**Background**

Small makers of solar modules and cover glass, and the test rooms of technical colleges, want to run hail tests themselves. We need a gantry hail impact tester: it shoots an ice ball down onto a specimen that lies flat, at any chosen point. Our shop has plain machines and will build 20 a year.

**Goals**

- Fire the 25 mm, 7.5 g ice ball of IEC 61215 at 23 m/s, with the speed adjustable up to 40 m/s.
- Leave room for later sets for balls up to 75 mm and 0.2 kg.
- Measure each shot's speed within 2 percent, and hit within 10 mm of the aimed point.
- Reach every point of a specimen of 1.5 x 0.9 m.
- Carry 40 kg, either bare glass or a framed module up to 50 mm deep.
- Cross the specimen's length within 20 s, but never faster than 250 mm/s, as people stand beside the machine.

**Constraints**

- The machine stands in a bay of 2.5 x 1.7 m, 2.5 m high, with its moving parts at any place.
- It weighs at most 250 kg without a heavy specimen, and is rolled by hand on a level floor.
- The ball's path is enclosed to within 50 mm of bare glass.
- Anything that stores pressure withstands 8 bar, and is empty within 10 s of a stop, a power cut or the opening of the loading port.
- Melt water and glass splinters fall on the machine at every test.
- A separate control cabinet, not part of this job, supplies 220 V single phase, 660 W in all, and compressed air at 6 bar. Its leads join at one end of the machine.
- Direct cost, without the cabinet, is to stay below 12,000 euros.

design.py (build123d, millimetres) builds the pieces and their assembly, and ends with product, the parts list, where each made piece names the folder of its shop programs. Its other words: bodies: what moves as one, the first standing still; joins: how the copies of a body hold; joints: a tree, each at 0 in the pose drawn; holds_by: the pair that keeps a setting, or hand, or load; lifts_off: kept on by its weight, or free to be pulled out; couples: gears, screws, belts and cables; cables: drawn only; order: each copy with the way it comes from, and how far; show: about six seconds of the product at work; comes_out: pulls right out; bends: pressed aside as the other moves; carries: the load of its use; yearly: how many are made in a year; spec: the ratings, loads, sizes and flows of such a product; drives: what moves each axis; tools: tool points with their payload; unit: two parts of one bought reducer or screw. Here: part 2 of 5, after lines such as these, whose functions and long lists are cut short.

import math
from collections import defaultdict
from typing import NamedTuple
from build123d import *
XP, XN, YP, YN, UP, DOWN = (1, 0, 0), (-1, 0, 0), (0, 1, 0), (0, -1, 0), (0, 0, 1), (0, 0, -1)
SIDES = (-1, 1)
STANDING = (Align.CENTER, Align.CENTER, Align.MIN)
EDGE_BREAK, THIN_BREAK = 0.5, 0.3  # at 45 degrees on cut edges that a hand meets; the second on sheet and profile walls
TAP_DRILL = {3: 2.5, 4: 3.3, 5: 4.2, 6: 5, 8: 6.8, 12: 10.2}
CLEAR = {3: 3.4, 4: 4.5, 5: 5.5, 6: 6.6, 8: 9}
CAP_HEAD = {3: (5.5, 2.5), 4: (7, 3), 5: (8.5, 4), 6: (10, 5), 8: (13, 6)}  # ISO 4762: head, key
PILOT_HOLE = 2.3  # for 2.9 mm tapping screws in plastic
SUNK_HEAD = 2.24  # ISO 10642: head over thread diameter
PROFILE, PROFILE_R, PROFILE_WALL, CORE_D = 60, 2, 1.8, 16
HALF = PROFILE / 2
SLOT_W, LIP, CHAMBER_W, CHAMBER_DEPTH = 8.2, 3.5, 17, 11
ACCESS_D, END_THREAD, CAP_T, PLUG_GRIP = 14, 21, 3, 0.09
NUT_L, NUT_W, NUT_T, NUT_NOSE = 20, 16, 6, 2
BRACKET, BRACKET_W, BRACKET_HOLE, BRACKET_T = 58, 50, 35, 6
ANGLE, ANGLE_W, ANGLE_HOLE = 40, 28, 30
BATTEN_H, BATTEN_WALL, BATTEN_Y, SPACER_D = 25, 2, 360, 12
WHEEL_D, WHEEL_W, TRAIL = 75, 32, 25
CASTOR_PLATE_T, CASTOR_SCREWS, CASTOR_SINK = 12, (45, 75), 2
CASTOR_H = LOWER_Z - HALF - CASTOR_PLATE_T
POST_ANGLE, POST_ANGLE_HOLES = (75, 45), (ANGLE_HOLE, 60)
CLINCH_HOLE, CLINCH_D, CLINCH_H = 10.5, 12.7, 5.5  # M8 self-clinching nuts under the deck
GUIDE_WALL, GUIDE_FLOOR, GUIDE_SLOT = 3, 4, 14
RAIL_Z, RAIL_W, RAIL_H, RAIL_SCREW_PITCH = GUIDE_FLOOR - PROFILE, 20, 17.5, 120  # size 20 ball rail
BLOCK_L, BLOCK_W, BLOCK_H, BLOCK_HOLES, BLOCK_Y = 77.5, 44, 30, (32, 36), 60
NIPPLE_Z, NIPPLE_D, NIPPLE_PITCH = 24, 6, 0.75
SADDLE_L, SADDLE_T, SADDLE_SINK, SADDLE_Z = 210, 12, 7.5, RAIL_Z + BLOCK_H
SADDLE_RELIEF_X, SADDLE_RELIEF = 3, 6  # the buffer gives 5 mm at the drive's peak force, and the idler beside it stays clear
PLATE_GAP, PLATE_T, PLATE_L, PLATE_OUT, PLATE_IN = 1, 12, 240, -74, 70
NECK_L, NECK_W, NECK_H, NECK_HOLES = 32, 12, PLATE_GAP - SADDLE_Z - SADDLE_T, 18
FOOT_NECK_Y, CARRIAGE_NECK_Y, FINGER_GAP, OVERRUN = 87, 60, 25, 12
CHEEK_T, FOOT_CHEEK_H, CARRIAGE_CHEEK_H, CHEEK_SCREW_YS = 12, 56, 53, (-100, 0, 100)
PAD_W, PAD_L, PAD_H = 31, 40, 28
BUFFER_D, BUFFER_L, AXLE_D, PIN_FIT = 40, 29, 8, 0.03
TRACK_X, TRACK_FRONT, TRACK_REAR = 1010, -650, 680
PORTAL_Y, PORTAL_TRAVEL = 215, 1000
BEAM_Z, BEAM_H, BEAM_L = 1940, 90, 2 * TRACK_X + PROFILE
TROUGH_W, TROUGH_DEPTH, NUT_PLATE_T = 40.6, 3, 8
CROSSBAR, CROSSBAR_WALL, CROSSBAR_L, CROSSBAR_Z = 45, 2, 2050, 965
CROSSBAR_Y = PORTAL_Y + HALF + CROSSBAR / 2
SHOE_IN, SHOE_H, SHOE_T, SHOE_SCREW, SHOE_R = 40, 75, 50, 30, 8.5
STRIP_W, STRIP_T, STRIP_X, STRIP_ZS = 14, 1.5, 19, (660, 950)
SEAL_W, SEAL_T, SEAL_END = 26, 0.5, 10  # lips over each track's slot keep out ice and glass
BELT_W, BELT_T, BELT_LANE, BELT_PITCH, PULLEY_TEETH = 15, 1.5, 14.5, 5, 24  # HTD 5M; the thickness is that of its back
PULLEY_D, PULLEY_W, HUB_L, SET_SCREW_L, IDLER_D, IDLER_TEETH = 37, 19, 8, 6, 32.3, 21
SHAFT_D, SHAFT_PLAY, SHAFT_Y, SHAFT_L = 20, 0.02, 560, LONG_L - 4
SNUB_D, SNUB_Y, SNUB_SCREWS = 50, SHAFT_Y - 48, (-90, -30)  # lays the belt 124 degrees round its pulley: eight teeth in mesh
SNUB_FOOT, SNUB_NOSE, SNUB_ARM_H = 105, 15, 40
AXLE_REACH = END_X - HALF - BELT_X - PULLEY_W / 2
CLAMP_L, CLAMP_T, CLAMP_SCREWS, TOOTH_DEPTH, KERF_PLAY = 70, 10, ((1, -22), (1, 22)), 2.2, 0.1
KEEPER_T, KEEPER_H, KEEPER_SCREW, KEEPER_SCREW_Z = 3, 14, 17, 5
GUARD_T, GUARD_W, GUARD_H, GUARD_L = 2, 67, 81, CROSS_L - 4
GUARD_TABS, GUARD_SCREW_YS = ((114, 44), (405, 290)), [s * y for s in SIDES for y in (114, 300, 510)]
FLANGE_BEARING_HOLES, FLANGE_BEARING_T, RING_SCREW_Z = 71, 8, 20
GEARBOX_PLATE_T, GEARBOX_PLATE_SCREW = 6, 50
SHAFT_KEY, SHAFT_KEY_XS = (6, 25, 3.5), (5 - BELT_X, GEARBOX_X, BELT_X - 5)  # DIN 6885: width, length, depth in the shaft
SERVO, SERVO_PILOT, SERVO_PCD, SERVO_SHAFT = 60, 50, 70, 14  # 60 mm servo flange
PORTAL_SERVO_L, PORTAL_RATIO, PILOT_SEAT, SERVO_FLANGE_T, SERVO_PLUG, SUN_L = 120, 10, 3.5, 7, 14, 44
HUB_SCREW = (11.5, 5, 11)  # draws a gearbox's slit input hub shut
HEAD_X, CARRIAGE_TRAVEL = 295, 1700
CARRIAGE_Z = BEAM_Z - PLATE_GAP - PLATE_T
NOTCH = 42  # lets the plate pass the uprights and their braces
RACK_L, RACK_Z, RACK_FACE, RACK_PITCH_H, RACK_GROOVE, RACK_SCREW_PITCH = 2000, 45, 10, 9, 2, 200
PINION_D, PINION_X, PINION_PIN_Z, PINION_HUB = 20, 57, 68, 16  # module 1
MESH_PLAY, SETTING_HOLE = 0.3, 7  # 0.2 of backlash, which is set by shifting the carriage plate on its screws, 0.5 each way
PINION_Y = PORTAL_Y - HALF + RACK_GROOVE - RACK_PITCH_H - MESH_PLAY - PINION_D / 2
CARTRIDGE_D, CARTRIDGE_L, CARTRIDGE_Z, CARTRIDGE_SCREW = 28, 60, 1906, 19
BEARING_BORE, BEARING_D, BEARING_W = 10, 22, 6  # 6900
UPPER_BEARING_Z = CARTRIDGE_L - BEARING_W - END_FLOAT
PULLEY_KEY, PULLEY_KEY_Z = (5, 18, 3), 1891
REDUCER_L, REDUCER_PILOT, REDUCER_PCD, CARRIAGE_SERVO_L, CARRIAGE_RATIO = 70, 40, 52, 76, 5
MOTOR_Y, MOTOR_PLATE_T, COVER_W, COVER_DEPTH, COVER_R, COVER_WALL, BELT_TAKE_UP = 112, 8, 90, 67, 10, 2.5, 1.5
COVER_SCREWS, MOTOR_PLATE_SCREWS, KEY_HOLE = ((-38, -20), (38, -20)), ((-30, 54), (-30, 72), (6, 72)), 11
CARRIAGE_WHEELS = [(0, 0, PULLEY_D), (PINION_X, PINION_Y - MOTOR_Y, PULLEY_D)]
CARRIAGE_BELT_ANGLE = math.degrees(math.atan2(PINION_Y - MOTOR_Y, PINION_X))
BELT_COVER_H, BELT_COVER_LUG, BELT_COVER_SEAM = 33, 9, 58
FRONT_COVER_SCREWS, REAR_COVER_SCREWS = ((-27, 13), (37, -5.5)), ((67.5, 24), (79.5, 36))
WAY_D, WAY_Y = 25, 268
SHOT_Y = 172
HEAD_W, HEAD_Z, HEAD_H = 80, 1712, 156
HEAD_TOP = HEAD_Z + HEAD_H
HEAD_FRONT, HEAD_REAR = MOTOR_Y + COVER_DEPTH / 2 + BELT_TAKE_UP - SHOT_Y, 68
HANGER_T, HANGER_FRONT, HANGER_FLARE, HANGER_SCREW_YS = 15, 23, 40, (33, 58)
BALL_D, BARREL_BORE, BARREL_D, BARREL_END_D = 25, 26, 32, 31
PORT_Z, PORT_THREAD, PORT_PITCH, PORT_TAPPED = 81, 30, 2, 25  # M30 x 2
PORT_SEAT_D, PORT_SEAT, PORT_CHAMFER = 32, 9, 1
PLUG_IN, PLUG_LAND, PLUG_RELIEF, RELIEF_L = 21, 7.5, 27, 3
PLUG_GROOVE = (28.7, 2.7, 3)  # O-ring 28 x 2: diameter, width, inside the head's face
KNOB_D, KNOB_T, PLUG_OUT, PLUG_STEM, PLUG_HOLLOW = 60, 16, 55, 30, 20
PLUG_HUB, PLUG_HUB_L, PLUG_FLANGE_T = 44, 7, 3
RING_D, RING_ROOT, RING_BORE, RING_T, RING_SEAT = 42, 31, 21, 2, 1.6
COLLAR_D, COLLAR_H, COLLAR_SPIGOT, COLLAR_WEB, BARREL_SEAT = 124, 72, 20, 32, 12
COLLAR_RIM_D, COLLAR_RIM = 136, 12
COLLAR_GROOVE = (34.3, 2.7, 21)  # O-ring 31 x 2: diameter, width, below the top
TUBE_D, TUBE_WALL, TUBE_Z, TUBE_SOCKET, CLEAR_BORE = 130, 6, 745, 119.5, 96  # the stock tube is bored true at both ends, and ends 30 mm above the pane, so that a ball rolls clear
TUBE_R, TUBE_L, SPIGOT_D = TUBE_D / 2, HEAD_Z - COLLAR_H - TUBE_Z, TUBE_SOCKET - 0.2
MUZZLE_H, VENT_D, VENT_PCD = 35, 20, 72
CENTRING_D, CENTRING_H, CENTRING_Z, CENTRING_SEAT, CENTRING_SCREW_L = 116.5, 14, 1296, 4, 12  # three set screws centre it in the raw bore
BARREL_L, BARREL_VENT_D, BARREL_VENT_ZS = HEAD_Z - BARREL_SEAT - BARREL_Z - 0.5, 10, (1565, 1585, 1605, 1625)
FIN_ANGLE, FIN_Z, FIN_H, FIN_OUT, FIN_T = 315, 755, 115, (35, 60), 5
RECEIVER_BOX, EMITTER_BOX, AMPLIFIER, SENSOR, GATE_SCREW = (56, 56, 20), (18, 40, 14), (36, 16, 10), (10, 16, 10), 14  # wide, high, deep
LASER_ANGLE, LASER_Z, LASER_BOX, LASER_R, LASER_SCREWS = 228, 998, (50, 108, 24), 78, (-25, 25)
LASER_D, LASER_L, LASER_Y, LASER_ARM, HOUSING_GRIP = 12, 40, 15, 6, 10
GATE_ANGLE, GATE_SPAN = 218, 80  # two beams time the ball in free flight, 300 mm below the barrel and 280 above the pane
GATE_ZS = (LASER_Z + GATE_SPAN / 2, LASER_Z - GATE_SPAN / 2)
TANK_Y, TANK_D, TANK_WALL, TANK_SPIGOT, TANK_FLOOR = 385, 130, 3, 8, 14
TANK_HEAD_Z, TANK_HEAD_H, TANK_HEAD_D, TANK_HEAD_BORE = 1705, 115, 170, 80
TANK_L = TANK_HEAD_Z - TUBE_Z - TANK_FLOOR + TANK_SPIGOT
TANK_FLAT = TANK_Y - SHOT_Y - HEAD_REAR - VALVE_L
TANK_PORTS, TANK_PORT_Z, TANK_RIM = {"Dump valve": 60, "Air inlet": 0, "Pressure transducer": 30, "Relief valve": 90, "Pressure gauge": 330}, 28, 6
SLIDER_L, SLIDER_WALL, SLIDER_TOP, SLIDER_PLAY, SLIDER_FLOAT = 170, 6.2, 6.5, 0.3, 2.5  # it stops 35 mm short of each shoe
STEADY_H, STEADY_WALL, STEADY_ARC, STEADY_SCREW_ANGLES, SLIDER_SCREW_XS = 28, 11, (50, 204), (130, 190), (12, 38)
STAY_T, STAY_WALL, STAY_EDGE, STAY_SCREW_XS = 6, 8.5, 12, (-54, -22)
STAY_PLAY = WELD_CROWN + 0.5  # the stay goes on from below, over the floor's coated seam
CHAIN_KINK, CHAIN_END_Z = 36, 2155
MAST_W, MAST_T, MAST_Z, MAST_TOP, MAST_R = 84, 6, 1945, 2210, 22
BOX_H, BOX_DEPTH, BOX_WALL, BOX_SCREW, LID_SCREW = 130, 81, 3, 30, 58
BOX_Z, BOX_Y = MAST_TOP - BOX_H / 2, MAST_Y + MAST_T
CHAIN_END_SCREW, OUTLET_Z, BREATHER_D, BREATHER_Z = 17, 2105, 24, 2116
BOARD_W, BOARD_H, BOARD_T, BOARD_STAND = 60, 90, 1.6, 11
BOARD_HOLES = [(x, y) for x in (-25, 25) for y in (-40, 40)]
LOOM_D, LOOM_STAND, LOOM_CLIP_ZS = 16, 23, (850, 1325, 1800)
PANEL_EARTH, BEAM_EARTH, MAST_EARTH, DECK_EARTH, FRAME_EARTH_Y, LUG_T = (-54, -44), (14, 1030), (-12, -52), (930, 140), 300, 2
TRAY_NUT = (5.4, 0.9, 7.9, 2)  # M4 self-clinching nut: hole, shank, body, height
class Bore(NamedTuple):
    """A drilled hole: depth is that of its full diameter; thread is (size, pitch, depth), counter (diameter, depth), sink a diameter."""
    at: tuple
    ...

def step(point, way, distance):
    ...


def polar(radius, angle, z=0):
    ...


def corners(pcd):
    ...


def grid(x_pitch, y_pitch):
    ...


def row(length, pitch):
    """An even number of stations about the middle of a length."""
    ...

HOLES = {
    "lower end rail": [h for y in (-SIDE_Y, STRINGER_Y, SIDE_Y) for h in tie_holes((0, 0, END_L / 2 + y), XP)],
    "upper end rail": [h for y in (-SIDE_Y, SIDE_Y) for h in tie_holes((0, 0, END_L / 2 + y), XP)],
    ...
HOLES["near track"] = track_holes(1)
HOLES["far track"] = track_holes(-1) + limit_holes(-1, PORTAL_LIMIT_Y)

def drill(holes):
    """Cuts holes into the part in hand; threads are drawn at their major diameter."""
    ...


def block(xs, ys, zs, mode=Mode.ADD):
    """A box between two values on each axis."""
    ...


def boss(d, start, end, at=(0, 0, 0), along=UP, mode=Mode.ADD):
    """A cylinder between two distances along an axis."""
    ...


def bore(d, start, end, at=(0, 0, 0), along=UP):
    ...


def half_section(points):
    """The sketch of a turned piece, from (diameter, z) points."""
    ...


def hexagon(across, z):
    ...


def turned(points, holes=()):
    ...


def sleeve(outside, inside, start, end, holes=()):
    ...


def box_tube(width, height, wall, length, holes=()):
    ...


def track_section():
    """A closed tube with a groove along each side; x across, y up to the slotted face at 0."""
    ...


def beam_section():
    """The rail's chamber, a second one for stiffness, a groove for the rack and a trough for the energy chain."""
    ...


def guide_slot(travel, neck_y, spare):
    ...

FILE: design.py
def guide_cap(section, high):
    """Shuts the rail's chamber in a track or the beam, and is bedded in silicone."""
    chamber = Face(section.face().inner_wires().sort_by(Axis.Y)[-1].offset_2d(-0.3, Kind.INTERSECTION))
    with BuildPart() as cap:
        extrude(rounded(PROFILE, high, PROFILE_R, (0, -high / 2)), CAP_T)
        extrude(chamber, 4, dir=DOWN)
    return cap.part


def make_track_cap():
    return guide_cap(track_section(), PROFILE)


def make_beam_cap():
    return guide_cap(beam_section(), BEAM_H)


def make_beam():
    with BuildPart() as beam:
        extrude(Plane.XZ.offset(-BEAM_L / 2) * beam_section(), BEAM_L)
        extrude(guide_slot(CARRIAGE_TRAVEL, CARRIAGE_NECK_Y, OVERRUN), -GUIDE_WALL, mode=Mode.SUBTRACT)
        chamfer(beam.faces().sort_by(Axis.Z)[-1].inner_wires()[0].edges(), THIN_BREAK)
        drill(HOLES["beam"])
    return beam.part


def rounded(width, length, radius, centre=(0, 0)):
    with BuildSketch() as outline:
        with Locations(centre):
            RectangleRounded(width, length, radius)
    return outline.sketch


def make_beam_nut_plate():
    """Spreads the pull of a corner's two screws to the beam's side walls."""
    with BuildPart() as plate:
        extrude(rounded(88, PROFILE - 2 * GUIDE_WALL - 1, 3, (25, 0)), NUT_PLATE_T)
        drill(HOLES["beam nut plate"])
    return plate.part


def saddle_outline():
    return rounded(BLOCK_W, SADDLE_L, 2)


def tooth_grooves():
    """Take seven teeth of each end of the belt."""
    with BuildSketch(Plane.XY.offset(SADDLE_T)) as grooves:
        with Locations((BELT_LANE + 1, 0)), GridLocations(0, BELT_PITCH, 1, CLAMP_L // BELT_PITCH):
            SlotOverall(BELT_W + 6, 3.4)
    return grooves.sketch


def belt_lanes():
    """Clear the belt's teeth beyond the clamp."""
    with BuildSketch(Plane.XY.offset(SADDLE_T)) as lanes:
        with Locations((BELT_LANE + 5, 0)), GridLocations(0, CLAMP_L + 75, 1, 2):
            RectangleRounded(BELT_W + 11, 73, 2.8)
    return lanes.sketch


def saddle_reliefs():
    with BuildSketch(Plane.XY.offset(SADDLE_T)) as reliefs:
        with Locations((SADDLE_RELIEF_X + 13, 0)), GridLocations(0, SADDLE_L, 1, 2):
            RectangleRounded(26, 2 * SADDLE_RELIEF, 2.8)
    return reliefs.sketch


def make_saddle():
    with BuildPart() as saddle:
        extrude(saddle_outline(), SADDLE_T)
        extrude(saddle_reliefs(), -SADDLE_T, mode=Mode.SUBTRACT)
        extrude(tooth_grooves(), -TOOTH_DEPTH, mode=Mode.SUBTRACT)
        extrude(belt_lanes(), -TOOTH_DEPTH, mode=Mode.SUBTRACT)
        drill(HOLES["saddle"])
    return saddle.part


def belt_clamp_outline():
    return rounded(30, CLAMP_L, 2, (7, 0))


def belt_rebate():
    return rounded(BELT_W + 15, CLAMP_L + 24, 6, (BELT_LANE + 7, 0))


def make_belt_clamp():
    """With the saddle it forms a toothed kerf, open to the side, into which the belt's ends slide edgewise."""
    with BuildPart() as clamp:
        extrude(belt_clamp_outline(), CLAMP_T)
        extrude(belt_rebate(), BELT_T + KERF_PLAY, mode=Mode.SUBTRACT)
        drill(HOLES["belt clamp"])
    return clamp.part


def make_belt_keeper():
    """Shuts the kerf's open side."""
    with BuildPart() as keeper:
        extrude(rounded(CLAMP_L, KEEPER_H, 2, (0, CLAMP_T - 0.5 - KEEPER_H / 2)), KEEPER_T)
        drill(HOLES["belt keeper"])
    return keeper.part


def neck_outline():
    """Its round ends part the lips of the slot's seal."""
    with BuildSketch() as outline:
        SlotOverall(NECK_L, NECK_W, rotation=90)
    return outline.sketch


def make_neck():
    with BuildPart() as neck:
        extrude(neck_outline(), NECK_H)
        drill(HOLES["neck"])
    return neck.part


def foot_plate_outline():
    return rounded(PLATE_IN - PLATE_OUT, PLATE_L, 2, ((PLATE_IN + PLATE_OUT) / 2, 0))


def make_foot_plate():
    with BuildPart() as plate:
        extrude(foot_plate_outline(), PLATE_T)
        drill(HOLES["foot plate"])
    return plate.part


def carriage_plate_outline():
    with BuildSketch() as outline:
        add(foot_plate_outline())
        with GridLocations(0, PLATE_L, 1, 2):
            RectangleRounded(PROFILE + 2, 2 * NOTCH, 6.5, mode=Mode.SUBTRACT)
    return outline.sketch


def make_carriage_plate():
    with BuildPart() as plate:
        extrude(carriage_plate_outline(), PLATE_T)
        bore(CARTRIDGE_D, 0, PLATE_T, (PINION_Y - PORTAL_Y, PINION_X, 0))
        drill(HOLES["carriage plate"])
    return plate.part


def foot_cheek_outline():
    end = PLATE_L / 2
    with BuildSketch() as outline:
        Polygon((-end, 0), (-end, -FOOT_CHEEK_H), (45, -FOOT_CHEEK_H), (70, 10 - FOOT_CHEEK_H), (end, 10 - FOOT_CHEEK_H), (end, 0), align=None)
        fillet(outline.vertices().filter_by_position(Axis.X, 0, end - 1), 20)
    return outline.sketch


def make_foot_cheek():
    with BuildPart() as cheek:
        extrude(foot_cheek_outline(), CHEEK_T)
        drill(HOLES["foot cheek"])
    return cheek.part


def carriage_cheek_outline():
    with BuildSketch() as outline:
        Rectangle(PLATE_L, CARRIAGE_CHEEK_H, align=(Align.CENTER, Align.MAX))
        fillet(outline.vertices().group_by(Axis.Y)[0], 8)
    return outline.sketch


def make_carriage_cheek():
    with BuildPart() as cheek:
        extrude(carriage_cheek_outline(), CHEEK_T)
        drill(HOLES["carriage cheek"])
    return cheek.part


def side_pad_outline():
    return rounded(PAD_W, PAD_L, 2)


def make_side_pad():
    with BuildPart() as pad:
        extrude(side_pad_outline(), PAD_H)
        drill(HOLES["side pad"])
    return pad.part


def make_crossbar():
    return box_tube(CROSSBAR, CROSSBAR, CROSSBAR_WALL, CROSSBAR_L)


def shoe_outline():
    return rounded(SHOE_IN + HALF, SHOE_H, 4, ((SHOE_IN - HALF) / 2, 0))


def shoe_pocket():
    """Open toward the middle of the portal, with its corners relieved for the crossbar's square end."""
    end, wide, inset = TRACK_X - CROSSBAR_L / 2 - 0.1, CROSSBAR + 0.2, 5.5
    with BuildSketch(Plane.XY.offset(SHOE_T)) as pocket:
        with Locations((end + 50, 0)):
            RectangleRounded(100, wide, SHOE_R)
        with Locations((end + inset, 0)), GridLocations(0, wide - 2 * inset, 1, 2):
            Circle(SHOE_R)
    return pocket.sketch


def make_crossbar_shoe():
    with BuildPart() as shoe:
        extrude(shoe_outline(), SHOE_T)
        extrude(shoe_pocket(), -CROSSBAR, mode=Mode.SUBTRACT)
        drill(HOLES["crossbar shoe"])
    return shoe.part


# ---------------------------------------------------------------- Drives
def keyway(shaft_d, key, z):
    """The outline of a keyway on the +x side of a shaft along z."""
    with BuildSketch(Plane.YZ.offset(shaft_d / 2)) as outline:
        with Locations((0, z)):
            SlotOverall(key[1], key[0], rotation=90)
    return outline.sketch


def make_cross_shaft():
    with BuildPart() as shaft:
        Cylinder((SHAFT_D - SHAFT_PLAY) / 2, SHAFT_L)
        for x in SHAFT_KEY_XS:
            extrude(keyway(SHAFT_D, SHAFT_KEY, x), -SHAFT_KEY[2], mode=Mode.SUBTRACT)
    return shaft.part


def make_gearbox_plate():
    with BuildPart() as plate:
        with BuildSketch():
            RectangleRounded(128, 80, 5)
            Circle(17, mode=Mode.SUBTRACT)
            with GridLocations(2 * GEARBOX_PLATE_SCREW, 0, 2, 1):
                Circle(CLEAR[8] / 2, mode=Mode.SUBTRACT)
        extrude(amount=GEARBOX_PLATE_T)
        drill(HOLES["gearbox plate"])
    return plate.part


GUARD_WALL = Plane((GUARD_W + 2 * GUARD_T, 0, 2 * GUARD_T), x_dir=UP, z_dir=XN)


def guard_floor():
    """Its tabs reach under the end rail, and leave room for the middle leg and the cabinet's sockets."""
    with BuildSketch() as floor:
        Rectangle(GUARD_W, GUARD_L, align=(Align.MIN, Align.CENTER))
        for y, wide in GUARD_TABS:
            with GridLocations(0, 2 * y, 1, 2):
                RectangleRounded(PROFILE + 40, wide, 6)
        with Locations(*[(-HALF, y) for y in GUARD_SCREW_YS]):
            Circle(CLEAR[4] / 2, mode=Mode.SUBTRACT)
    return floor.sketch


def guard_wall():
    """x runs up from the bend; the notches pass the battens and, at either end, the cross shaft."""
    with BuildSketch() as wall:
        Rectangle(GUARD_H, GUARD_L, align=(Align.MIN, Align.CENTER))
        for y, wide, low in ((BATTEN_Y, PROFILE + 4, PROFILE - 3), (SHAFT_Y, SHAFT_D + 4, HALF - SHAFT_D / 2 - 4)):
            with Locations((GUARD_H, -y), (GUARD_H, y)):
                RectangleRounded(2 * (GUARD_H - low), wide, 3, mode=Mode.SUBTRACT)
    return wall.sketch


def make_belt_guard():
    """The cut edges of its outside are broken by THIN_BREAK."""
    with BuildPart() as guard:
        extrude(guard_floor(), GUARD_T)
        revolve(guard.faces().sort_by(Axis.X)[-1], Axis((GUARD_W, 0, 2 * GUARD_T), YN), 90)
        extrude(GUARD_WALL * guard_wall(), GUARD_T)
    return guard.part


# Turned outlines run along z, as (diameter, z)
STUD_BORE = 8.5
STUD_OUTSIDE = [(24, 0), (24, 27), (12, 33), (12, AXLE_REACH)]


def make_tensioner_stud():
    return turned([(STUD_BORE, 0), *STUD_OUTSIDE, (STUD_BORE, AXLE_REACH)])


def snub_arm_outline():
    return rounded(SNUB_FOOT + SNUB_NOSE, SNUB_ARM_H, 4, ((SNUB_NOSE - SNUB_FOOT) / 2, 0))


def snub_arm_step():
    """The nose reaches over the flange bearing's screw."""
    return rounded(2 * SNUB_NOSE + 20, SNUB_ARM_H + 24, 9, (10, 0))


def make_snub_arm():
    with BuildPart() as arm:
        extrude(snub_arm_outline(), AXLE_REACH)
        extrude(snub_arm_step(), AXLE_REACH - SNUB_NOSE, mode=Mode.SUBTRACT)
        drill(HOLES["snub arm"])
    return arm.part


FLANGE_Z = CARRIAGE_Z - CARTRIDGE_Z
CARTRIDGE_OUTSIDE = [(CARTRIDGE_D, 0), (CARTRIDGE_D, FLANGE_Z - 6), (48, FLANGE_Z - 6), (48, FLANGE_Z), (CARTRIDGE_D - 0.05, FLANGE_Z),
                     (CARTRIDGE_D - 0.05, CARTRIDGE_L - 0.5), (CARTRIDGE_D - 1.05, CARTRIDGE_L)]
BEARING_SEAT = [(BEARING_D + 1, 0), (BEARING_D - 0.01, 0.5), (BEARING_D - 0.01, BEARING_W), (19, BEARING_W)]
UPPER_BEARING_SEAT = [(d, UPPER_BEARING_Z if z == BEARING_W else CARTRIDGE_L - z) for d, z in BEARING_SEAT]


def make_bearing_cartridge():
    return turned([*CARTRIDGE_OUTSIDE, *UPPER_BEARING_SEAT, *BEARING_SEAT[::-1]], HOLES["bearing cartridge"])


PINION_SHAFT_OUTSIDE = [(SERVO_SHAFT - 1.02, -28), (SERVO_SHAFT - 0.02, -27.5), (SERVO_SHAFT - 0.02, -0.5), (SERVO_SHAFT - 1.02, 0),
                        (BEARING_BORE, 0), (BEARING_BORE, 83.5), (BEARING_BORE - 1, 84)]


def make_pinion_shaft():
    with BuildPart() as shaft:
        revolve(half_section([(0, PINION_SHAFT_OUTSIDE[0][1]), *PINION_SHAFT_OUTSIDE, (0, PINION_SHAFT_OUTSIDE[-1][1])]), Axis.Z)
        extrude(keyway(SERVO_SHAFT, PULLEY_KEY, PULLEY_KEY_Z - CARTRIDGE_Z), -PULLEY_KEY[2], mode=Mode.SUBTRACT)
        drill(HOLES["pinion shaft"])
    return shaft.part


def motor_plate_outline():
    """Its ear lies under the pinion's pulley, as the floor of the belt covers."""
    side, front, ear, rear = COVER_W / 2, -COVER_DEPTH / 2, PINION_X + 30, PINION_Y - MOTOR_Y + 25.5
    with BuildSketch() as outline:
        Polygon((-side, front), (side, front), (side, -7), (ear, 35), (ear, rear), (-side, rear), align=None)
        fillet(outline.vertices(), COVER_R)
    return outline.sketch


def motor_plate_slots():
    """The plate slides on them until the belt is taut."""
    with BuildSketch() as slots, Locations(*MOTOR_PLATE_SCREWS):
        SlotCenterToCenter(2 * BELT_TAKE_UP, CLEAR[6], rotation=CARRIAGE_BELT_ANGLE)
    return slots.sketch


def make_motor_plate():
    with BuildPart() as plate:
        extrude(motor_plate_outline(), MOTOR_PLATE_T)
        extrude(motor_plate_slots(), MOTOR_PLATE_T, mode=Mode.SUBTRACT)
        bore(REDUCER_PILOT, 0, PILOT_SEAT)
        drill(HOLES["motor plate"])
    return plate.part


def belt_cover(keep):
    """Two caps that meet between the pulleys; each slides off its own end."""
    along = Vector(*CARRIAGE_WHEELS[1][:2])
    seam = Plane(along.normalized() * BELT_COVER_SEAM, x_dir=UP, z_dir=along)
    with BuildPart() as cover:
        extrude(wrap(CARRIAGE_WHEELS, 7), BELT_COVER_H, dir=UP)
        fillet(cover.edges().group_by(Axis.Z)[-1], 2)
        for lugs, hole in ((FRONT_COVER_SCREWS, CLEAR[3]), (REAR_COVER_SCREWS, PILOT_HOLE)):
            for x, y in lugs:
                boss(12, 0, BELT_COVER_LUG, (x, y, 0))
                bore(hole, 0, BELT_COVER_LUG, (x, y, 0))
        extrude(wrap(CARRIAGE_WHEELS, 5), BELT_COVER_H - 2, dir=UP, mode=Mode.SUBTRACT)
        bore(PULLEY_D + 2, 0, BELT_COVER_H, tuple(along))
        with BuildSketch(seam):
            Rectangle(3 * BELT_COVER_H, PULLEY_D + 1)
        extrude(amount=along.length - BELT_COVER_SEAM, mode=Mode.SUBTRACT)
        split(bisect_by=seam, keep=keep)
    return cover.part


def make_front_belt_cover():
    return belt_cover(Keep.BOTTOM)


def make_rear_belt_cover():
    return belt_cover(Keep.TOP)


def make_motor_cover():
    with BuildPart() as cover:
        extrude(rounded(COVER_W, COVER_DEPTH, COVER_R), -HEAD_H)
        fillet(cover.edges().group_by(Axis.Z)[0], 3)
        extrude(rounded(COVER_W - 2 * COVER_WALL, COVER_DEPTH - 2 * COVER_WALL, COVER_R - COVER_WALL), COVER_WALL - HEAD_H, mode=Mode.SUBTRACT)
        for x, y in COVER_SCREWS:
            boss(10, -16, 0, (x, y, 0))
            bore(PILOT_HOLE, -11, 0, (x, y, 0))
        bore(24, SERVO / 2, COVER_W, (0, 0, SERVO_PLUG - REDUCER_L - CARRIAGE_SERVO_L), XP)
        for z in (-30, -38, -46, -100, -108, -116):  # vents
            block((SERVO / 2, COVER_W), (-16, 16), (z - 1.5, z + 1.5), Mode.SUBTRACT)
    return cover.part


# ---------------------------------------------------------------- Launcher
def hanger_outline():
    high = CARRIAGE_Z - HEAD_TOP
    with BuildSketch() as outline:
        with BuildLine():
            Polyline((HEAD_REAR + HANGER_FLARE, high - 6), (HEAD_REAR + HANGER_FLARE, high), (HANGER_FRONT, high), (HANGER_FRONT, 0),
                     (HEAD_REAR, 0), (HEAD_REAR, high - 6 - HANGER_FLARE))
            RadiusArc((HEAD_REAR, high - 6 - HANGER_FLARE), (HEAD_REAR + HANGER_FLARE, high - 6), HANGER_FLARE)
        make_face()
    return outline.sketch


def make_hanger():
    with BuildPart() as hanger:
        extrude(hanger_outline(), HANGER_T, dir=UP)
        drill(HOLES["hanger"])
    return hanger.part


def head_outline():
    with BuildSketch(Plane.YZ.offset(-HEAD_W / 2)) as outline:
        with Locations(((HEAD_FRONT + HEAD_REAR) / 2, HEAD_H / 2)):
            RectangleRounded(HEAD_REAR - HEAD_FRONT, HEAD_H, 1)
    return outline.sketch


def make_head_body():
    """The ball rolls in through the side port and drops onto the ring; the air comes in from behind, above it."""
    with BuildPart() as body:
        extrude(head_outline(), HEAD_W)
        chamfer(body.edges().filter_by(Plane.YZ), EDGE_BREAK)
        drill([Bore((-HEAD_W / 2, 0, PORT_Z), XP, PORT_SEAT_D, PORT_SEAT, sink=PORT_SEAT_D + 2 * PORT_CHAMFER, flat=True)])
        drill(HOLES["head body"])
    return body.part


PLUG_THREAD_L, PLUG_LAND_D = PLUG_IN - PLUG_LAND - RELIEF_L, PORT_SEAT_D - 0.1
PLUG_NOSE = [(PLUG_RELIEF, -PLUG_IN), (PORT_THREAD, 1.5 - PLUG_IN), (PORT_THREAD, PLUG_THREAD_L - PLUG_IN)]
PLUG_SHOULDERS = [(PLUG_LAND_D, 0), (PLUG_HUB - 2 * EDGE_BREAK, 0), (PLUG_HUB, EDGE_BREAK), (PLUG_HUB, PLUG_HUB_L),
                  (KNOB_D - 2 * EDGE_BREAK, PLUG_HUB_L), (KNOB_D, PLUG_HUB_L + EDGE_BREAK)]
PLUG_FLOOR = PLUG_OUT - 12
PLUG_RECESS = [(40, PLUG_OUT), (36, PLUG_OUT - 2), (36, PLUG_FLOOR), (PLUG_HOLLOW + 2 * EDGE_BREAK, PLUG_FLOOR), (PLUG_HOLLOW, PLUG_FLOOR - EDGE_BREAK)]


def make_breech_plug():
    """It carries its O-ring, which vents the head with three turns still engaged; the knob's knurl is left off."""
    root, wide, inside = PLUG_GROOVE
    flange, knob = PLUG_HUB_L + PLUG_FLANGE_T, PLUG_OUT - KNOB_T
    return turned([(0, -PLUG_IN), *PLUG_NOSE, (PLUG_RELIEF, PLUG_NOSE[-1][1]), (PLUG_RELIEF, -PLUG_LAND), (PLUG_LAND_D, -PLUG_LAND),
                   (PLUG_LAND_D, -inside - wide), (root, -inside - wide), (root, -inside), (PLUG_LAND_D, -inside), *PLUG_SHOULDERS,
                   (KNOB_D, flange - EDGE_BREAK), (KNOB_D - 2 * EDGE_BREAK, flange), (PLUG_STEM, flange), (PLUG_STEM, knob),
                   (KNOB_D - 2 * EDGE_BREAK, knob), (KNOB_D, knob + EDGE_BREAK), (KNOB_D, PLUG_OUT - 2), (KNOB_D - 4, PLUG_OUT),
                   *PLUG_RECESS, (PLUG_HOLLOW, 0), (0, 0)])

def make_ball_ring():
    """Its rim seals the collar to the head; six tongues hold the ball, and fold into the collar's relief at about 8 N."""
    with BuildPart() as ring:
        with BuildSketch() as outline:
            Circle(RING_D / 2 - 0.5)
            Circle(RING_ROOT / 2, mode=Mode.SUBTRACT)
            with PolarLocations(RING_BORE / 2 + 4, 6):
                RectangleRounded(8, 6, 1.5)
            fillet([v for v in outline.vertices() if abs(math.hypot(v.X, v.Y) - RING_ROOT / 2) < 0.01], 1)
        extrude(amount=RING_T)
    return ring.part


SOCKET = BARREL_END_D + 0.2
COLLAR_END, COLLAR_RIM_TOP = -COLLAR_H - COLLAR_SPIGOT, COLLAR_RIM - COLLAR_H
COLLAR_FOOT = [(SPIGOT_D - 2, COLLAR_END), (SPIGOT_D, COLLAR_END + 1), (SPIGOT_D, -COLLAR_H),
               (COLLAR_RIM_D - 2 * EDGE_BREAK, -COLLAR_H), (COLLAR_RIM_D, EDGE_BREAK - COLLAR_H)]
COLLAR_BODY = [(COLLAR_RIM_D, COLLAR_RIM_TOP - EDGE_BREAK), (COLLAR_RIM_D - 2 * EDGE_BREAK, COLLAR_RIM_TOP), (COLLAR_D, COLLAR_RIM_TOP), (COLLAR_D, -1), (COLLAR_D - 2, 0)]
COLLAR_MOUTH = [(CLEAR_BORE + 2 * EDGE_BREAK, COLLAR_END), (CLEAR_BORE, COLLAR_END + EDGE_BREAK), (CLEAR_BORE, -COLLAR_WEB),
                (SOCKET + 2, -COLLAR_WEB), (SOCKET, 1 - COLLAR_WEB)]
COLLAR_RELIEF = [(RING_D, 0), (RING_D, -RING_SEAT), (RING_ROOT, -RING_SEAT), (RING_ROOT, -7), (BARREL_BORE, -10)]


def make_collar():
    d, wide, down = COLLAR_GROOVE
    return turned([*COLLAR_FOOT, *COLLAR_BODY, *COLLAR_RELIEF, (BARREL_BORE, -BARREL_SEAT), (SOCKET, -BARREL_SEAT),
                   (SOCKET, -down), (d, -down), (d, -down - wide), (SOCKET, -down - wide), *COLLAR_MOUTH[::-1]], HOLES["collar"])


TUBE_FOOT = [(TUBE_SOCKET, 0), (TUBE_SOCKET, MUZZLE_H + 0.5)]
TUBE_HEAD = [(TUBE_SOCKET, TUBE_L), (TUBE_SOCKET, TUBE_L - COLLAR_SPIGOT - 0.5)]


def make_guard_tube():
    raw = TUBE_D - 2 * TUBE_WALL
    return turned([(TUBE_D, 0), (TUBE_D, TUBE_L), *TUBE_HEAD, (raw, TUBE_HEAD[-1][1]), (raw, TUBE_FOOT[-1][1]), *TUBE_FOOT[::-1]], HOLES["guard tube"])


def tube_fin_outline():
    low, high = FIN_OUT
    with BuildSketch() as outline:
        Polygon((0, 0), (low, 20), (high, FIN_H), (0, FIN_H), align=None)
        fillet(outline.vertices().filter_by_position(Axis.X, 1, high), 6)
    return outline.sketch


def make_tube_fin():
    """A grip for lifting the tube on and off; x runs out from the tube and y up."""
    with BuildPart() as fin:
        extrude(tube_fin_outline(), FIN_T)
    return fin.part


BARREL_FOOT = [(BARREL_END_D, 0), (BARREL_END_D, CENTRING_H - CENTRING_SEAT + 1)]
BARREL_HEAD = [(BARREL_END_D - 2, BARREL_L), (BARREL_END_D, BARREL_L - 3), (BARREL_END_D, BARREL_L - COLLAR_WEB + BARREL_SEAT - 1)]


def make_barrel():
    """Its ends are turned true, with a lead-in for the collar's O-ring; its vents spill the air once the ball is up to speed."""
    return turned([(BARREL_BORE, 0), *BARREL_FOOT, (BARREL_D, BARREL_FOOT[-1][1]), (BARREL_D, BARREL_HEAD[-1][1]), *BARREL_HEAD[::-1], (BARREL_BORE, BARREL_L)], HOLES["barrel"])


def ring_outside(d, height):
    return [(d - 2, 0), (d, 1), (d, height - 1), (d - 2, height)]


MUZZLE_INSIDE = [(CLEAR_BORE + 10, MUZZLE_H), (CLEAR_BORE, MUZZLE_H - 5), (CLEAR_BORE, 0)]
CENTRING_INSIDE = [(SOCKET + 2, CENTRING_H), (SOCKET, CENTRING_H - 1), (SOCKET, CENTRING_SEAT), (BARREL_BORE + 2, CENTRING_SEAT), (BARREL_BORE + 2, 0)]


def make_muzzle_ring():
    """Guards the tube's edge, and leaves room for the ball to rebound or burst."""
    return turned([*ring_outside(SPIGOT_D, MUZZLE_H), *MUZZLE_INSIDE], HOLES["muzzle ring"])


def make_centring_ring():
    """Carries the barrel; both come out downward for drying, once the muzzle ring is off."""
    return turned([*ring_outside(CENTRING_D, CENTRING_H), *CENTRING_INSIDE], HOLES["centring ring"])


TANK_PLUG_D, TANK_BRIM_Z = TANK_D - 2 * TANK_WALL - 0.4, TANK_HEAD_H - 10
TANK_HEAD_OUTSIDE = [(TANK_PLUG_D - 2, -TANK_SPIGOT), (TANK_PLUG_D, 1 - TANK_SPIGOT), (TANK_PLUG_D, 0), (TANK_D, 0), (TANK_D, 55), (150, TANK_HEAD_H - 12),
                     (TANK_HEAD_D - 2 * EDGE_BREAK, TANK_BRIM_Z), (TANK_HEAD_D, TANK_BRIM_Z + EDGE_BREAK), (TANK_HEAD_D, TANK_HEAD_H - 1), (TANK_HEAD_D - 2, TANK_HEAD_H)]
TANK_HEAD_INSIDE = [(TANK_HEAD_BORE + 32, -TANK_SPIGOT), (TANK_HEAD_BORE, 8), (TANK_HEAD_BORE, TANK_HEAD_H - 12)]
TANK_FLOOR_OUTSIDE = [(TANK_D - 4, 0), (TANK_D, 2), (TANK_D, TANK_FLOOR - TANK_SPIGOT), (TANK_PLUG_D, TANK_FLOOR - TANK_SPIGOT),
                      (TANK_PLUG_D, TANK_FLOOR - 1), (TANK_PLUG_D - 2, TANK_FLOOR)]


def valve_seat():
    """The flat for the valve ends above the rim, which stays round for the weld."""
    return Plane.XZ.offset(TANK_FLAT) * rounded(TANK_HEAD_D, TANK_HEAD_H + 10, 11, (0, TANK_RIM + TANK_HEAD_H / 2 + 5))


def make_reservoir_head():
    with BuildPart() as head:
        revolve(half_section([*TANK_HEAD_OUTSIDE, (0, TANK_HEAD_H), (0, TANK_HEAD_INSIDE[-1][1]), *TANK_HEAD_INSIDE[::-1]]), Axis.Z)
        extrude(valve_seat(), TANK_HEAD_D / 2, mode=Mode.SUBTRACT)
        drill(HOLES["reservoir head"])
    return head.part


def make_reservoir_tube():
    return sleeve(TANK_D, TANK_D - 2 * TANK_WALL, 0, TANK_L)


def make_reservoir_floor():
    return turned([(0, 0), *TANK_FLOOR_OUTSIDE, (0, TANK_FLOOR)], HOLES["reservoir floor"])


def make_reservoir_stay():
    """Leads a push on the reservoir's foot into the crossbar, and so spares the carriage's necks."""
    inside, reach = TANK_D / 2 + STAY_PLAY, TANK_Y - CROSSBAR_Y + STAY_EDGE
    left, right = STAY_SCREW_XS
    with BuildPart() as stay:
        with BuildSketch():
            Circle(inside + STAY_WALL)
            with Locations(((left + right) / 2, -reach / 2)):
                RectangleRounded(right - left + 2 * STAY_EDGE, reach, 6)
            Circle(inside, mode=Mode.SUBTRACT)
        extrude(amount=STAY_T)
        drill(HOLES["reservoir stay"])
    return stay.part


def tube_saddle(size):
    """The plan of a housing that sits on the guard tube, toward +x."""
    wide, _, deep = size
    with BuildSketch() as plan:
        with Locations((TUBE_R + deep - 20, 0)):
            RectangleRounded(40, wide, 4)
        Circle(TUBE_R, mode=Mode.SUBTRACT)
    return plan.sketch


def sensor_pocket(unit, lead_ys):
    """Holds a unit against the tube; its leads are laid in from behind."""
    wide, high, deep = unit
    block((TUBE_R - 5, TUBE_R + deep + 0.1), (-wide / 2 - 0.2, wide / 2 + 0.2), (-high / 2 - 0.2, high / 2 + 0.2), Mode.SUBTRACT)
    block((TUBE_R - 15, TUBE_R + deep / 2 + 2), lead_ys, (-2, 2), Mode.SUBTRACT)


def sensor_housing(size, unit):
    with BuildPart() as housing:
        extrude(tube_saddle(size), size[1] / 2, both=True)
        sensor_pocket(unit, (-size[0], size[0]))
        for s in SIDES:
            bore(CLEAR[3], TUBE_R - 5, TUBE_R + size[2], (0, 0, s * GATE_SCREW), XP)
            bore(6.5, TUBE_R + HOUSING_GRIP, TUBE_R + size[2], (0, 0, s * GATE_SCREW), XP)
    return housing.part


def make_receiver_housing():
    return sensor_housing(RECEIVER_BOX, AMPLIFIER)


def make_emitter_housing():
    return sensor_housing(EMITTER_BOX, SENSOR)


def make_laser_housing():
    """Holds both gates' receivers, and the laser, whose cross falls beside the tube; the controller moves the axes by that offset before the shot."""
    high = LASER_BOX[1]
    with BuildPart() as housing:
        extrude(tube_saddle(LASER_BOX), high / 2, both=True)
        with BuildSketch(Plane.XY.offset(-high / 2), Plane.XY.offset(high / 2 - LASER_ARM)):
            Circle(TUBE_R + LASER_ARM)
            Circle(TUBE_R, mode=Mode.SUBTRACT)
            Rectangle(TUBE_D, TUBE_D, align=(Align.MIN, Align.MIN), mode=Mode.INTERSECT)
        extrude(amount=LASER_ARM)
        bore(LASER_D + 0.2, -high / 2, LASER_L - high / 2, (LASER_R, LASER_Y, 0))
        bore(5, -high / 2, high / 2, (LASER_R, LASER_Y, 0))
        for z in GATE_ZS:
            with Locations(Pos(0, 0, z - LASER_Z) * Rot(0, 0, GATE_ANGLE - LASER_ANGLE)):
                sensor_pocket(SENSOR, (-LASER_BOX[0], 0))
        for z in LASER_SCREWS:
            bore(CLEAR[3], TUBE_R - 5, TUBE_R + LASER_BOX[2], (0, 0, z), XP)
            bore(6.5, TUBE_R + HOUSING_GRIP, TUBE_R + LASER_BOX[2], (0, 0, z), XP)
    return housing.part


def lower_clamp_outline():
    """A cradle round the tube's back and left, and an arm over the crossbar."""
    start, end = STEADY_ARC
    outer, rear = TUBE_R + STEADY_WALL, CROSSBAR_Y - SHOT_Y + 17.5
    right = polar(outer, start)[:2]
    with BuildSketch() as outline:
        with BuildLine():
            CenterArc((0, 0), TUBE_R, start, end - start)
            Line(polar(TUBE_R, end), polar(outer, end))
            CenterArc((0, 0), outer, 90, end - 90)
            Polyline((0, outer), (0, rear), (right[0], rear), right, polar(TUBE_R, start)[:2])
        make_face()
        fillet(outline.vertices().filter_by_position(Axis.Y, outer - 1, rear + 1), 7)
    return outline.sketch


def make_lower_clamp():
    with BuildPart() as clamp:
        extrude(lower_clamp_outline(), STEADY_H, dir=UP)
        drill(HOLES["lower clamp"])
    return clamp.part


def slider_outline():
    return rounded(SLIDER_L, CROSSBAR + 2 * (SLIDER_PLAY + SLIDER_WALL), 2)


def slider_channel():
    return Pos(0, 0, -SLIDER_TOP - CROSSBAR) * rounded(SLIDER_L + 40, CROSSBAR + 2 * SLIDER_PLAY, 9)


def make_crossbar_slider():
    with BuildPart() as slider:
        extrude(slider_outline(), -SLIDER_TOP - CROSSBAR)
        extrude(slider_channel(), CROSSBAR, mode=Mode.SUBTRACT)
        drill(HOLES["crossbar slider"])
    return slider.part


# ---------------------------------------------------------------- Mast and junction box: x across, y up from the box's middle, z to the rear
def make_chain_mast():
    with BuildPart() as mast:
        with BuildSketch() as outline:
            with Locations((0, (MAST_Z + MAST_TOP) / 2 - BOX_Z)):
                Rectangle(MAST_W, MAST_TOP - MAST_Z)
            fillet(outline.vertices().group_by(Axis.Y)[-1], MAST_R)
        extrude(amount=MAST_T)
        drill(HOLES["chain mast"])
    return mast.part


def make_junction_box():
    inlet = (0, CHAIN_END_Z - BOX_Z, PORTAL_Y - BOX_Y)
    with BuildPart() as box:
        extrude(rounded(MAST_W, BOX_H, MAST_R), BOX_DEPTH)
        offset(amount=-BOX_WALL, openings=box.faces().sort_by(Axis.Z)[-1])
        for x, y in BOARD_HOLES:
            boss(7, BOX_WALL, BOARD_STAND, (x, y, 0))
            bore(PILOT_HOLE, 2, BOARD_STAND, (x, y, 0))
        for s in SIDES:
            bore(CLEAR[4], 0, BOX_WALL, (0, s * BOX_SCREW, 0))
            boss(10, BOX_DEPTH - 12, BOX_DEPTH, (0, s * LID_SCREW, 0))
            bore(PILOT_HOLE, BOX_DEPTH - 10, BOX_DEPTH, (0, s * LID_SCREW, 0))
            boss(8, MAST_W / 2 - 9, MAST_W / 2, step(inlet, YP, s * CHAIN_END_SCREW), XP)
            bore(PILOT_HOLE, MAST_W / 2 - 9, MAST_W / 2, step(inlet, YP, s * CHAIN_END_SCREW), XP)
        extrude(rounded(26, 12, 3, step(MAST_EARTH, XP, 7)), BOX_WALL, mode=Mode.SUBTRACT)
        bore(LOOM_D + 4, MAST_W / 2 - 10, MAST_W / 2, inlet, XP)
        breather = step(inlet, YN, CHAIN_END_Z - BREATHER_Z)
        boss(BREATHER_D, MAST_W / 2 - 1, MAST_W / 2 + 4, breather, XP)
        bore(BREATHER_D / 2, MAST_W / 2 + 2, MAST_W / 2 + 4, breather, XP)
        bore(2, MAST_W / 2 - BOX_WALL, MAST_W / 2 + 2, breather, XP)
    return box.part


def make_junction_lid():
    with BuildPart() as lid:
        extrude(rounded(MAST_W, BOX_H, MAST_R), BOX_WALL)
        fillet(lid.edges().group_by(Axis.Z)[-1], 2)
        with GridLocations(0, 2 * LID_SCREW, 1, 2):
            Hole(CLEAR[3] / 2)
        bore(WAY_D, 0, BOX_WALL, (0, OUTLET_Z - BOX_Z, 0))
    return lid.part


def make_head_board():
    with BuildPart() as board:
        with BuildSketch():
            Rectangle(BOARD_W, BOARD_H)
            with Locations(*BOARD_HOLES):
                Circle(1.6, mode=Mode.SUBTRACT)
        extrude(amount=BOARD_T)
    return board.part


# ---------------------------------------------------------------- Standard parts
def make_cap_screw(size, length):
    head, key = CAP_HEAD[size]
    with BuildPart() as screw:
        revolve(half_section([(0, -length), (size, -length), (size, 0), (head, 0), (head, size), (0, size)]), Axis.Z)
        extrude(hexagon(key, size), -0.55 * size, mode=Mode.SUBTRACT)
    return screw.part


def make_sunk_screw(size, length):
    head = SUNK_HEAD * size
    with BuildPart() as screw:
        revolve(half_section([(0, -length), (size, -length), (size, (size - head) / 2), (head, 0), (0, 0)]), Axis.Z)
        extrude(hexagon(0.6 * size, 0), -0.44 * size, mode=Mode.SUBTRACT)
    return screw.part


def make_button_screw(length):
    with BuildPart() as screw:
        revolve(half_section([(0, -length), (4, -length), (4, 0), (7.6, 0), (6.9, 0.9), (3.6, 2.2), (0, 2.2)]), Axis.Z)
        extrude(hexagon(2.5, 2.2), -1.3, mode=Mode.SUBTRACT)
    return screw.part


def make_tapping_screw(length):
    return turned([(0, -length), (2.9, 1.5 - length), (2.9, 0), (5.6, 0), (5.6, 1.4), (3.6, 2.2), (0, 2.2)])


def make_pin(d, length):
    return turned([(0, 0), (0.8 * d, 0), (d, 0.1 * d), (d, length - 0.1 * d), (0.8 * d, length), (0, length)])


def make_set_screw(size=5, length=SET_SCREW_L, key=2.5):
    with BuildPart() as screw:
        boss(size, -length, 0)
        chamfer(screw.faces().sort_by(Axis.Z)[0].edges(), 0.45)
        extrude(hexagon(key, 0), -0.4 * length, mode=Mode.SUBTRACT)
    return screw.part


def make_nut(size, across, high):
    with BuildPart() as nut:
        extrude(hexagon(across, 0), high)
        Hole(size / 2)
    return nut.part


def make_slot_nut(size):
    """A sprung ball holds it wherever it is pushed to; the ball is drawn as a stud."""
    with BuildPart() as nut:
        block((-NUT_L / 2, NUT_L / 2), (-NUT_W / 2, NUT_W / 2), (-NUT_T, 0))
        boss(4, LIP - CHAMBER_DEPTH, -NUT_T, (NUT_L / 2 - 3, 0, 0))
        block((-NUT_L / 2, NUT_L / 2), (0.2 - SLOT_W / 2, SLOT_W / 2 - 0.2), (0, NUT_NOSE))
        Hole(size / 2)
    return nut.part


def make_clinch_nut():
    return turned([(8, -1.4), (CLINCH_HOLE + 0.08, -1.4), (CLINCH_HOLE + 0.08, 0), (CLINCH_D, 0), (CLINCH_D, CLINCH_H), (8, CLINCH_H)])


def make_tray_nut():
    hole, shank, body, high = TRAY_NUT
    return turned([(4, -shank), (hole, -shank), (hole, 0), (body, 0), (body, high), (4, high)])


def make_o_ring(inside, cord):
    with BuildPart() as ring:
        Torus((inside + cord) / 2, cord / 2)
    return ring.part


def make_key(shaft_d, key):
    with BuildPart() as piece:
        extrude(keyway(shaft_d - 2 * key[2], key, 0), key[0])
    return piece.part


def make_bracket(size, width, hole):
    """A die-cast corner bracket with its legs along x and z."""
    with BuildPart() as bracket:
        with BuildSketch(Plane.XZ):
            Polygon((0, 0), (size, 0), (size, BRACKET_T), (BRACKET_T, size), (0, size), align=None)
        extrude(amount=width / 2, both=True)
        block((BRACKET_T, size), (3 - width / 2, width / 2 - 3), (BRACKET_T, size), Mode.SUBTRACT)
        bore(CLEAR[8], 0, BRACKET_T, (hole, 0, 0))
        bore(CLEAR[8], 0, BRACKET_T, (0, 0, hole), XP)
    return bracket.part


def make_post_angle():
    """Its legs lie along x and z."""
    long, high = POST_ANGLE
    with BuildPart() as angle:
        block((0, long), (-ANGLE_W / 2, ANGLE_W / 2), (0, BRACKET_T))
        block((0, BRACKET_T), (-ANGLE_W / 2, ANGLE_W / 2), (0, high))
        for x in POST_ANGLE_HOLES:
            bore(CLEAR[8], 0, BRACKET_T, (x, 0, 0))
        bore(CLEAR[8], 0, BRACKET_T, (0, 0, ANGLE_HOLE), XP)
    return angle.part


def make_end_cap():
    """Its barbs are 0.5 over the bore as sold, and are drawn squeezed."""
    with BuildPart() as cap:
        extrude(rounded(PROFILE, PROFILE, PROFILE_R), CAP_T)
        boss(5.5, -12, 0)
        for z in (-3, -6, -9):
            revolve(half_section([(5, z - 2.5), (TAP_DRILL[8] + PLUG_GRIP, z - 1), (TAP_DRILL[8] + PLUG_GRIP, z), (5, z)]), Axis.Z)
    return cap.part


def make_slot_seal():
    """Two lips that meet over the slot; they fold down beside the necks, where they are drawn cut away."""
    length = guide_slot(PORTAL_TRAVEL, FOOT_NECK_Y, FINGER_GAP).bounding_box().size.Y
    with BuildPart() as seal:
        with BuildSketch():
            Rectangle(SEAL_W, length + 2 * SEAL_END)
            Rectangle(0.2, length, mode=Mode.SUBTRACT)
            with Locations((0, PORTAL_Y)), GridLocations(0, 2 * FOOT_NECK_Y, 1, 2):
                SlotOverall(NECK_L + 0.2, NECK_W + 0.2, rotation=90, mode=Mode.SUBTRACT)
        extrude(amount=SEAL_T)
    return seal.part


def make_rubbing_strip():
    with BuildPart() as strip:
        block((-STRIP_W / 2, STRIP_W / 2), (-STRIP_T, 0), STRIP_ZS)
    return strip.part


def make_castor_stem():
    return turned([(0, -6), (40, -6), (40, -3), (24, 0), (12, 0), (12, CASTOR_PLATE_T - 0.5), (0, CASTOR_PLATE_T - 0.5)])


def make_castor_fork():
    axle, inner = WHEEL_D / 2 - CASTOR_H, WHEEL_W / 2 + 0.2
    with BuildPart() as fork:
        with BuildSketch(Plane.XZ) as side:
            Polygon((-22, -10), (-18, -30), (TRAIL - 4, axle - 11), (TRAIL + 14, axle - 6), (24, -10), align=None)
            fillet(side.vertices().sort_by(Axis.Y)[:3], 9)
        extrude(amount=inner + 3, both=True)
        block((-40, 60), (-inner, inner), (-CASTOR_H, -11), Mode.SUBTRACT)
        boss(48, -11, -3)
        bore(40.2, -6.05, 0)
        block((20, 56), (-10, 10), (-11, -8.5))  # brake pedal
        boss(8, -inner - 5, inner + 5, (TRAIL, 0, axle), YP)
    return fork.part


def make_castor_wheel():
    with BuildPart() as wheel:
        Cylinder(WHEEL_D / 2, WHEEL_W)
        fillet(wheel.edges().filter_by(GeomType.CIRCLE), 6)
        Hole(4.05)
    return wheel.part


def make_ball_rail(length):
    """Is tapped from below every 60 mm; only every second hole takes a screw and is drawn."""
    with BuildPart() as rail:
        with BuildSketch(Plane.XZ):
            Rectangle(RAIL_W, RAIL_H, align=(Align.CENTER, Align.MIN))
            with Locations((-RAIL_W / 2, 10.5), (RAIL_W / 2, 10.5)):
                RegularPolygon(3, 4, mode=Mode.SUBTRACT)
        extrude(amount=length / 2, both=True)
        for y in row(length, RAIL_SCREW_PITCH):
            bore(6, 0, 11, (0, y, 0))
    return rail.part


def make_ball_block():
    with BuildPart() as carriage:
        block((-BLOCK_W / 2, BLOCK_W / 2), (-25.5, 25.5), (4.6, BLOCK_H))
        block((1 - BLOCK_W / 2, BLOCK_W / 2 - 1), (-BLOCK_L / 2, BLOCK_L / 2), (4.6, BLOCK_H - 1))  # end caps with wipers
        with BuildSketch(Plane.XZ):
            Rectangle(RAIL_W + 0.1, RAIL_H + 0.05, align=(Align.CENTER, Align.MIN))
            with Locations((-RAIL_W / 2, 10.5), (RAIL_W / 2, 10.5)):
                RegularPolygon(2.93, 4, mode=Mode.SUBTRACT)
        extrude(amount=BLOCK_L, both=True, mode=Mode.SUBTRACT)
        for x, y in grid(*BLOCK_HOLES):
            bore(5, BLOCK_H - 7, BLOCK_H, (x, y, 0))
        bore(NIPPLE_D, 0, 6, (0, -BLOCK_L / 2, NIPPLE_Z), YP)
    return carriage.part


def make_grease_nipple():
    """Its stud points to -z and its head to +x."""
    with BuildPart() as nipple:
        Box(9, 9, 10, align=STANDING)
        boss(NIPPLE_D, -5, 0)
        boss(4.5, 4.5, 9, (0, 0, 5.5), XP)
        boss(6.5, 9, 13, (0, 0, 5.5), XP)
    return nipple.part


def make_rack():
    """Tapped from its back at x = 0, and drawn without teeth, up to the pinion's pitch circle."""
    with BuildPart() as rack:
        block((0.05 - RACK_PITCH_H - MESH_PLAY, 0), (-RACK_L / 2, RACK_L / 2), (-RACK_FACE / 2, RACK_FACE / 2))
        for y in row(RACK_L, RACK_SCREW_PITCH):
            bore(4, 0, 6.2, (0, y, 0), XN)
    return rack.part


def make_pinion():
    """In the pinion shaft's coordinates; drawn to its pitch circle without teeth."""
    teeth = BEAM_Z + RACK_Z - RACK_FACE / 2 - CARTRIDGE_Z
    return turned([(BEARING_BORE, CARTRIDGE_L), (13, CARTRIDGE_L), (13, CARTRIDGE_L + 2), (PINION_HUB, CARTRIDGE_L + 2), (PINION_HUB, teeth), (PINION_D, teeth),
                   (PINION_D, teeth + RACK_FACE), (BEARING_BORE, teeth + RACK_FACE)], [Bore((10, 0, PINION_PIN_Z), XN, 4, 20)])


def pulley_grooves(d, teeth, half_width):
    with BuildSketch() as grooves, PolarLocations(d / 2 - 0.6, teeth):
        Circle(TOOTH_DEPTH - 0.6)
    extrude(grooves.sketch, half_width, both=True, mode=Mode.SUBTRACT)


def make_pulley(shaft_d, key, flanged=True):
    """With a keyway toward +x and a set screw toward +y."""
    side, hub = PULLEY_W / 2, shaft_d + 2 * SET_SCREW_L
    with BuildPart() as pulley:
        revolve(half_section([(shaft_d, -side), (PULLEY_D - 2, -side), (PULLEY_D, 1 - side), (PULLEY_D, side),
                              (hub, side), (hub, side + HUB_L), (shaft_d, side + HUB_L)]), Axis.Z)
        pulley_grooves(PULLEY_D, PULLEY_TEETH, side)
        for z in (-side, side - 1.5) if flanged else ():
            revolve(half_section([(hub, z), (43, z), (43, z + 1.5), (hub, z + 1.5)]), Axis.Z)
        block((0, shaft_d / 2 + key[0] - key[2] + 0.3), (-key[0] / 2, key[0] / 2), (-side, side + HUB_L), Mode.SUBTRACT)
        bore(5, 0, hub, (0, 0, side + HUB_L / 2), YP)
    return pulley.part


IDLER_BORE = [(12.2, 9), (12.2, 7.05), (16.1, 7.05)]


def make_idler_wheel():
    upper = [(IDLER_D, 8), (36, 8), (36, 9), *IDLER_BORE]
    with BuildPart() as wheel:
        revolve(half_section([*upper, *[(d, -z) for d, z in reversed(upper)]]), Axis.Z)
        pulley_grooves(IDLER_D, IDLER_TEETH, 8)
    return wheel.part


def make_snub_wheel():
    upper = [(SNUB_D, 9), *IDLER_BORE]
    return turned([*upper, *[(d, -z) for d, z in reversed(upper)]])


def make_idler_race():
    side = PULLEY_W / 2
    return turned([(AXLE_D, -side), (12, -side), (12, -7), (16, -7), (16, 7), (12, 7), (12, side), (AXLE_D, side)])


def wrap(wheels, grow):
    """The outline round wheels (x, y, diameter) that are listed anticlockwise; one that presses from outside has a negative diameter."""
    spans = []
    for (ax, ay, ad), (bx, by, bd) in zip(wheels, wheels[1:] + wheels[:1]):
        outward = math.degrees(math.atan2(by - ay, bx - ax) - math.acos((ad - bd) / 2 / math.hypot(bx - ax, by - ay)))
        spans.append((Vector(ax, ay) + Vector(polar(ad / 2 + grow, outward)), Vector(bx, by) + Vector(polar(bd / 2 + grow, outward))))
    with BuildSketch() as outline:
        with BuildLine():
            for (start, end), (after, _) in zip(spans, spans[1:] + spans[:1]):
                Line(start, end)
                TangentArc(end, after, tangent=end - start)
        make_face()
    return outline.sketch


def make_belt(wheels):
    """The belt's back; its teeth, which lie in the grooves of pulleys and saddles, are left off."""
    with BuildPart() as belt:
        extrude(wrap(wheels, BELT_T), BELT_W / 2, both=True)
        extrude(wrap(wheels, 0), BELT_W / 2, both=True, mode=Mode.SUBTRACT)
    return belt.part


def make_flange_bearing():
    with BuildPart() as housing:
        extrude(wrap([(FLANGE_BEARING_HOLES / 2, 0, 19), (0, 1, 53), (-FLANGE_BEARING_HOLES / 2, 0, 19), (0, -1, 53)], 0), FLANGE_BEARING_T, dir=UP)
        boss(50, 0, 16)
        bore(28.2, 0, 16)
        bore(34.1, 2.95, 13.05)
        with GridLocations(FLANGE_BEARING_HOLES, 0, 2, 1):
            Hole(CLEAR[8] / 2)
    return housing.part


def make_flange_bearing_ring():
    collar = SHAFT_D + 2 * SET_SCREW_L
    with BuildPart() as ring:
        revolve(half_section([(SHAFT_D, 2), (28, 2), (28, 3), (34, 3), (34, 13), (28, 13), (28, 16.5), (collar, 16.5), (collar, 23.5), (SHAFT_D, 23.5)]), Axis.Z)
        bore(5, 0, collar, (0, 0, RING_SCREW_Z), XN)
    return ring.part


def make_servo(length):
    """Its flange face is z = 0 and its shaft points to +z; the encoder is in the far end, the socket toward +x."""
    with BuildPart() as servo:
        extrude(rounded(SERVO, SERVO, 4), -length)
        with Locations((0, 0, -SERVO_FLANGE_T - length / 2)), GridLocations(SERVO, SERVO, 2, 2):
            Box(22, 22, length, mode=Mode.SUBTRACT)
        boss(SERVO_PILOT - 0.04, 0, 3)
        block((SERVO / 2, SERVO / 2 + 9), (-9, 9), (SERVO_PLUG - length - 9, SERVO_PLUG - length + 9))
        bore(SERVO_SHAFT + 0.1, 8 - length, 3)
        bore(31, 25.9 - length, -11.9)
        for x, y in corners(SERVO_PCD):
            bore(CLEAR[5], -SERVO_FLANGE_T, 0, (x, y, 0))
    return servo.part


def make_servo_rotor(length):
    return turned([(0, 10 - length), (SERVO_SHAFT, 10 - length), (SERVO_SHAFT, 26 - length), (30, 26 - length), (30, -12), (SERVO_SHAFT, -12), (SERVO_SHAFT, 30), (0, 30)])


def servo_adapter(length):
    """The input end of a gearbox, on the servo's flange at z = 0."""
    extrude(rounded(SERVO, SERVO, 4), 24)
    boss(SERVO - 1, 24, length)
    bore(SERVO_PILOT, 0, PILOT_SEAT)
    bore(38, 0, 18)
    bore(8, 0, SERVO, HUB_SCREW, YP)
    bore(24.1, 0, SUN_L + 0.1)
    bore(30.1, 19.95, 28.05)
    for x, y in corners(SERVO_PCD):
        bore(5, 0, 12, (x, y, 0))
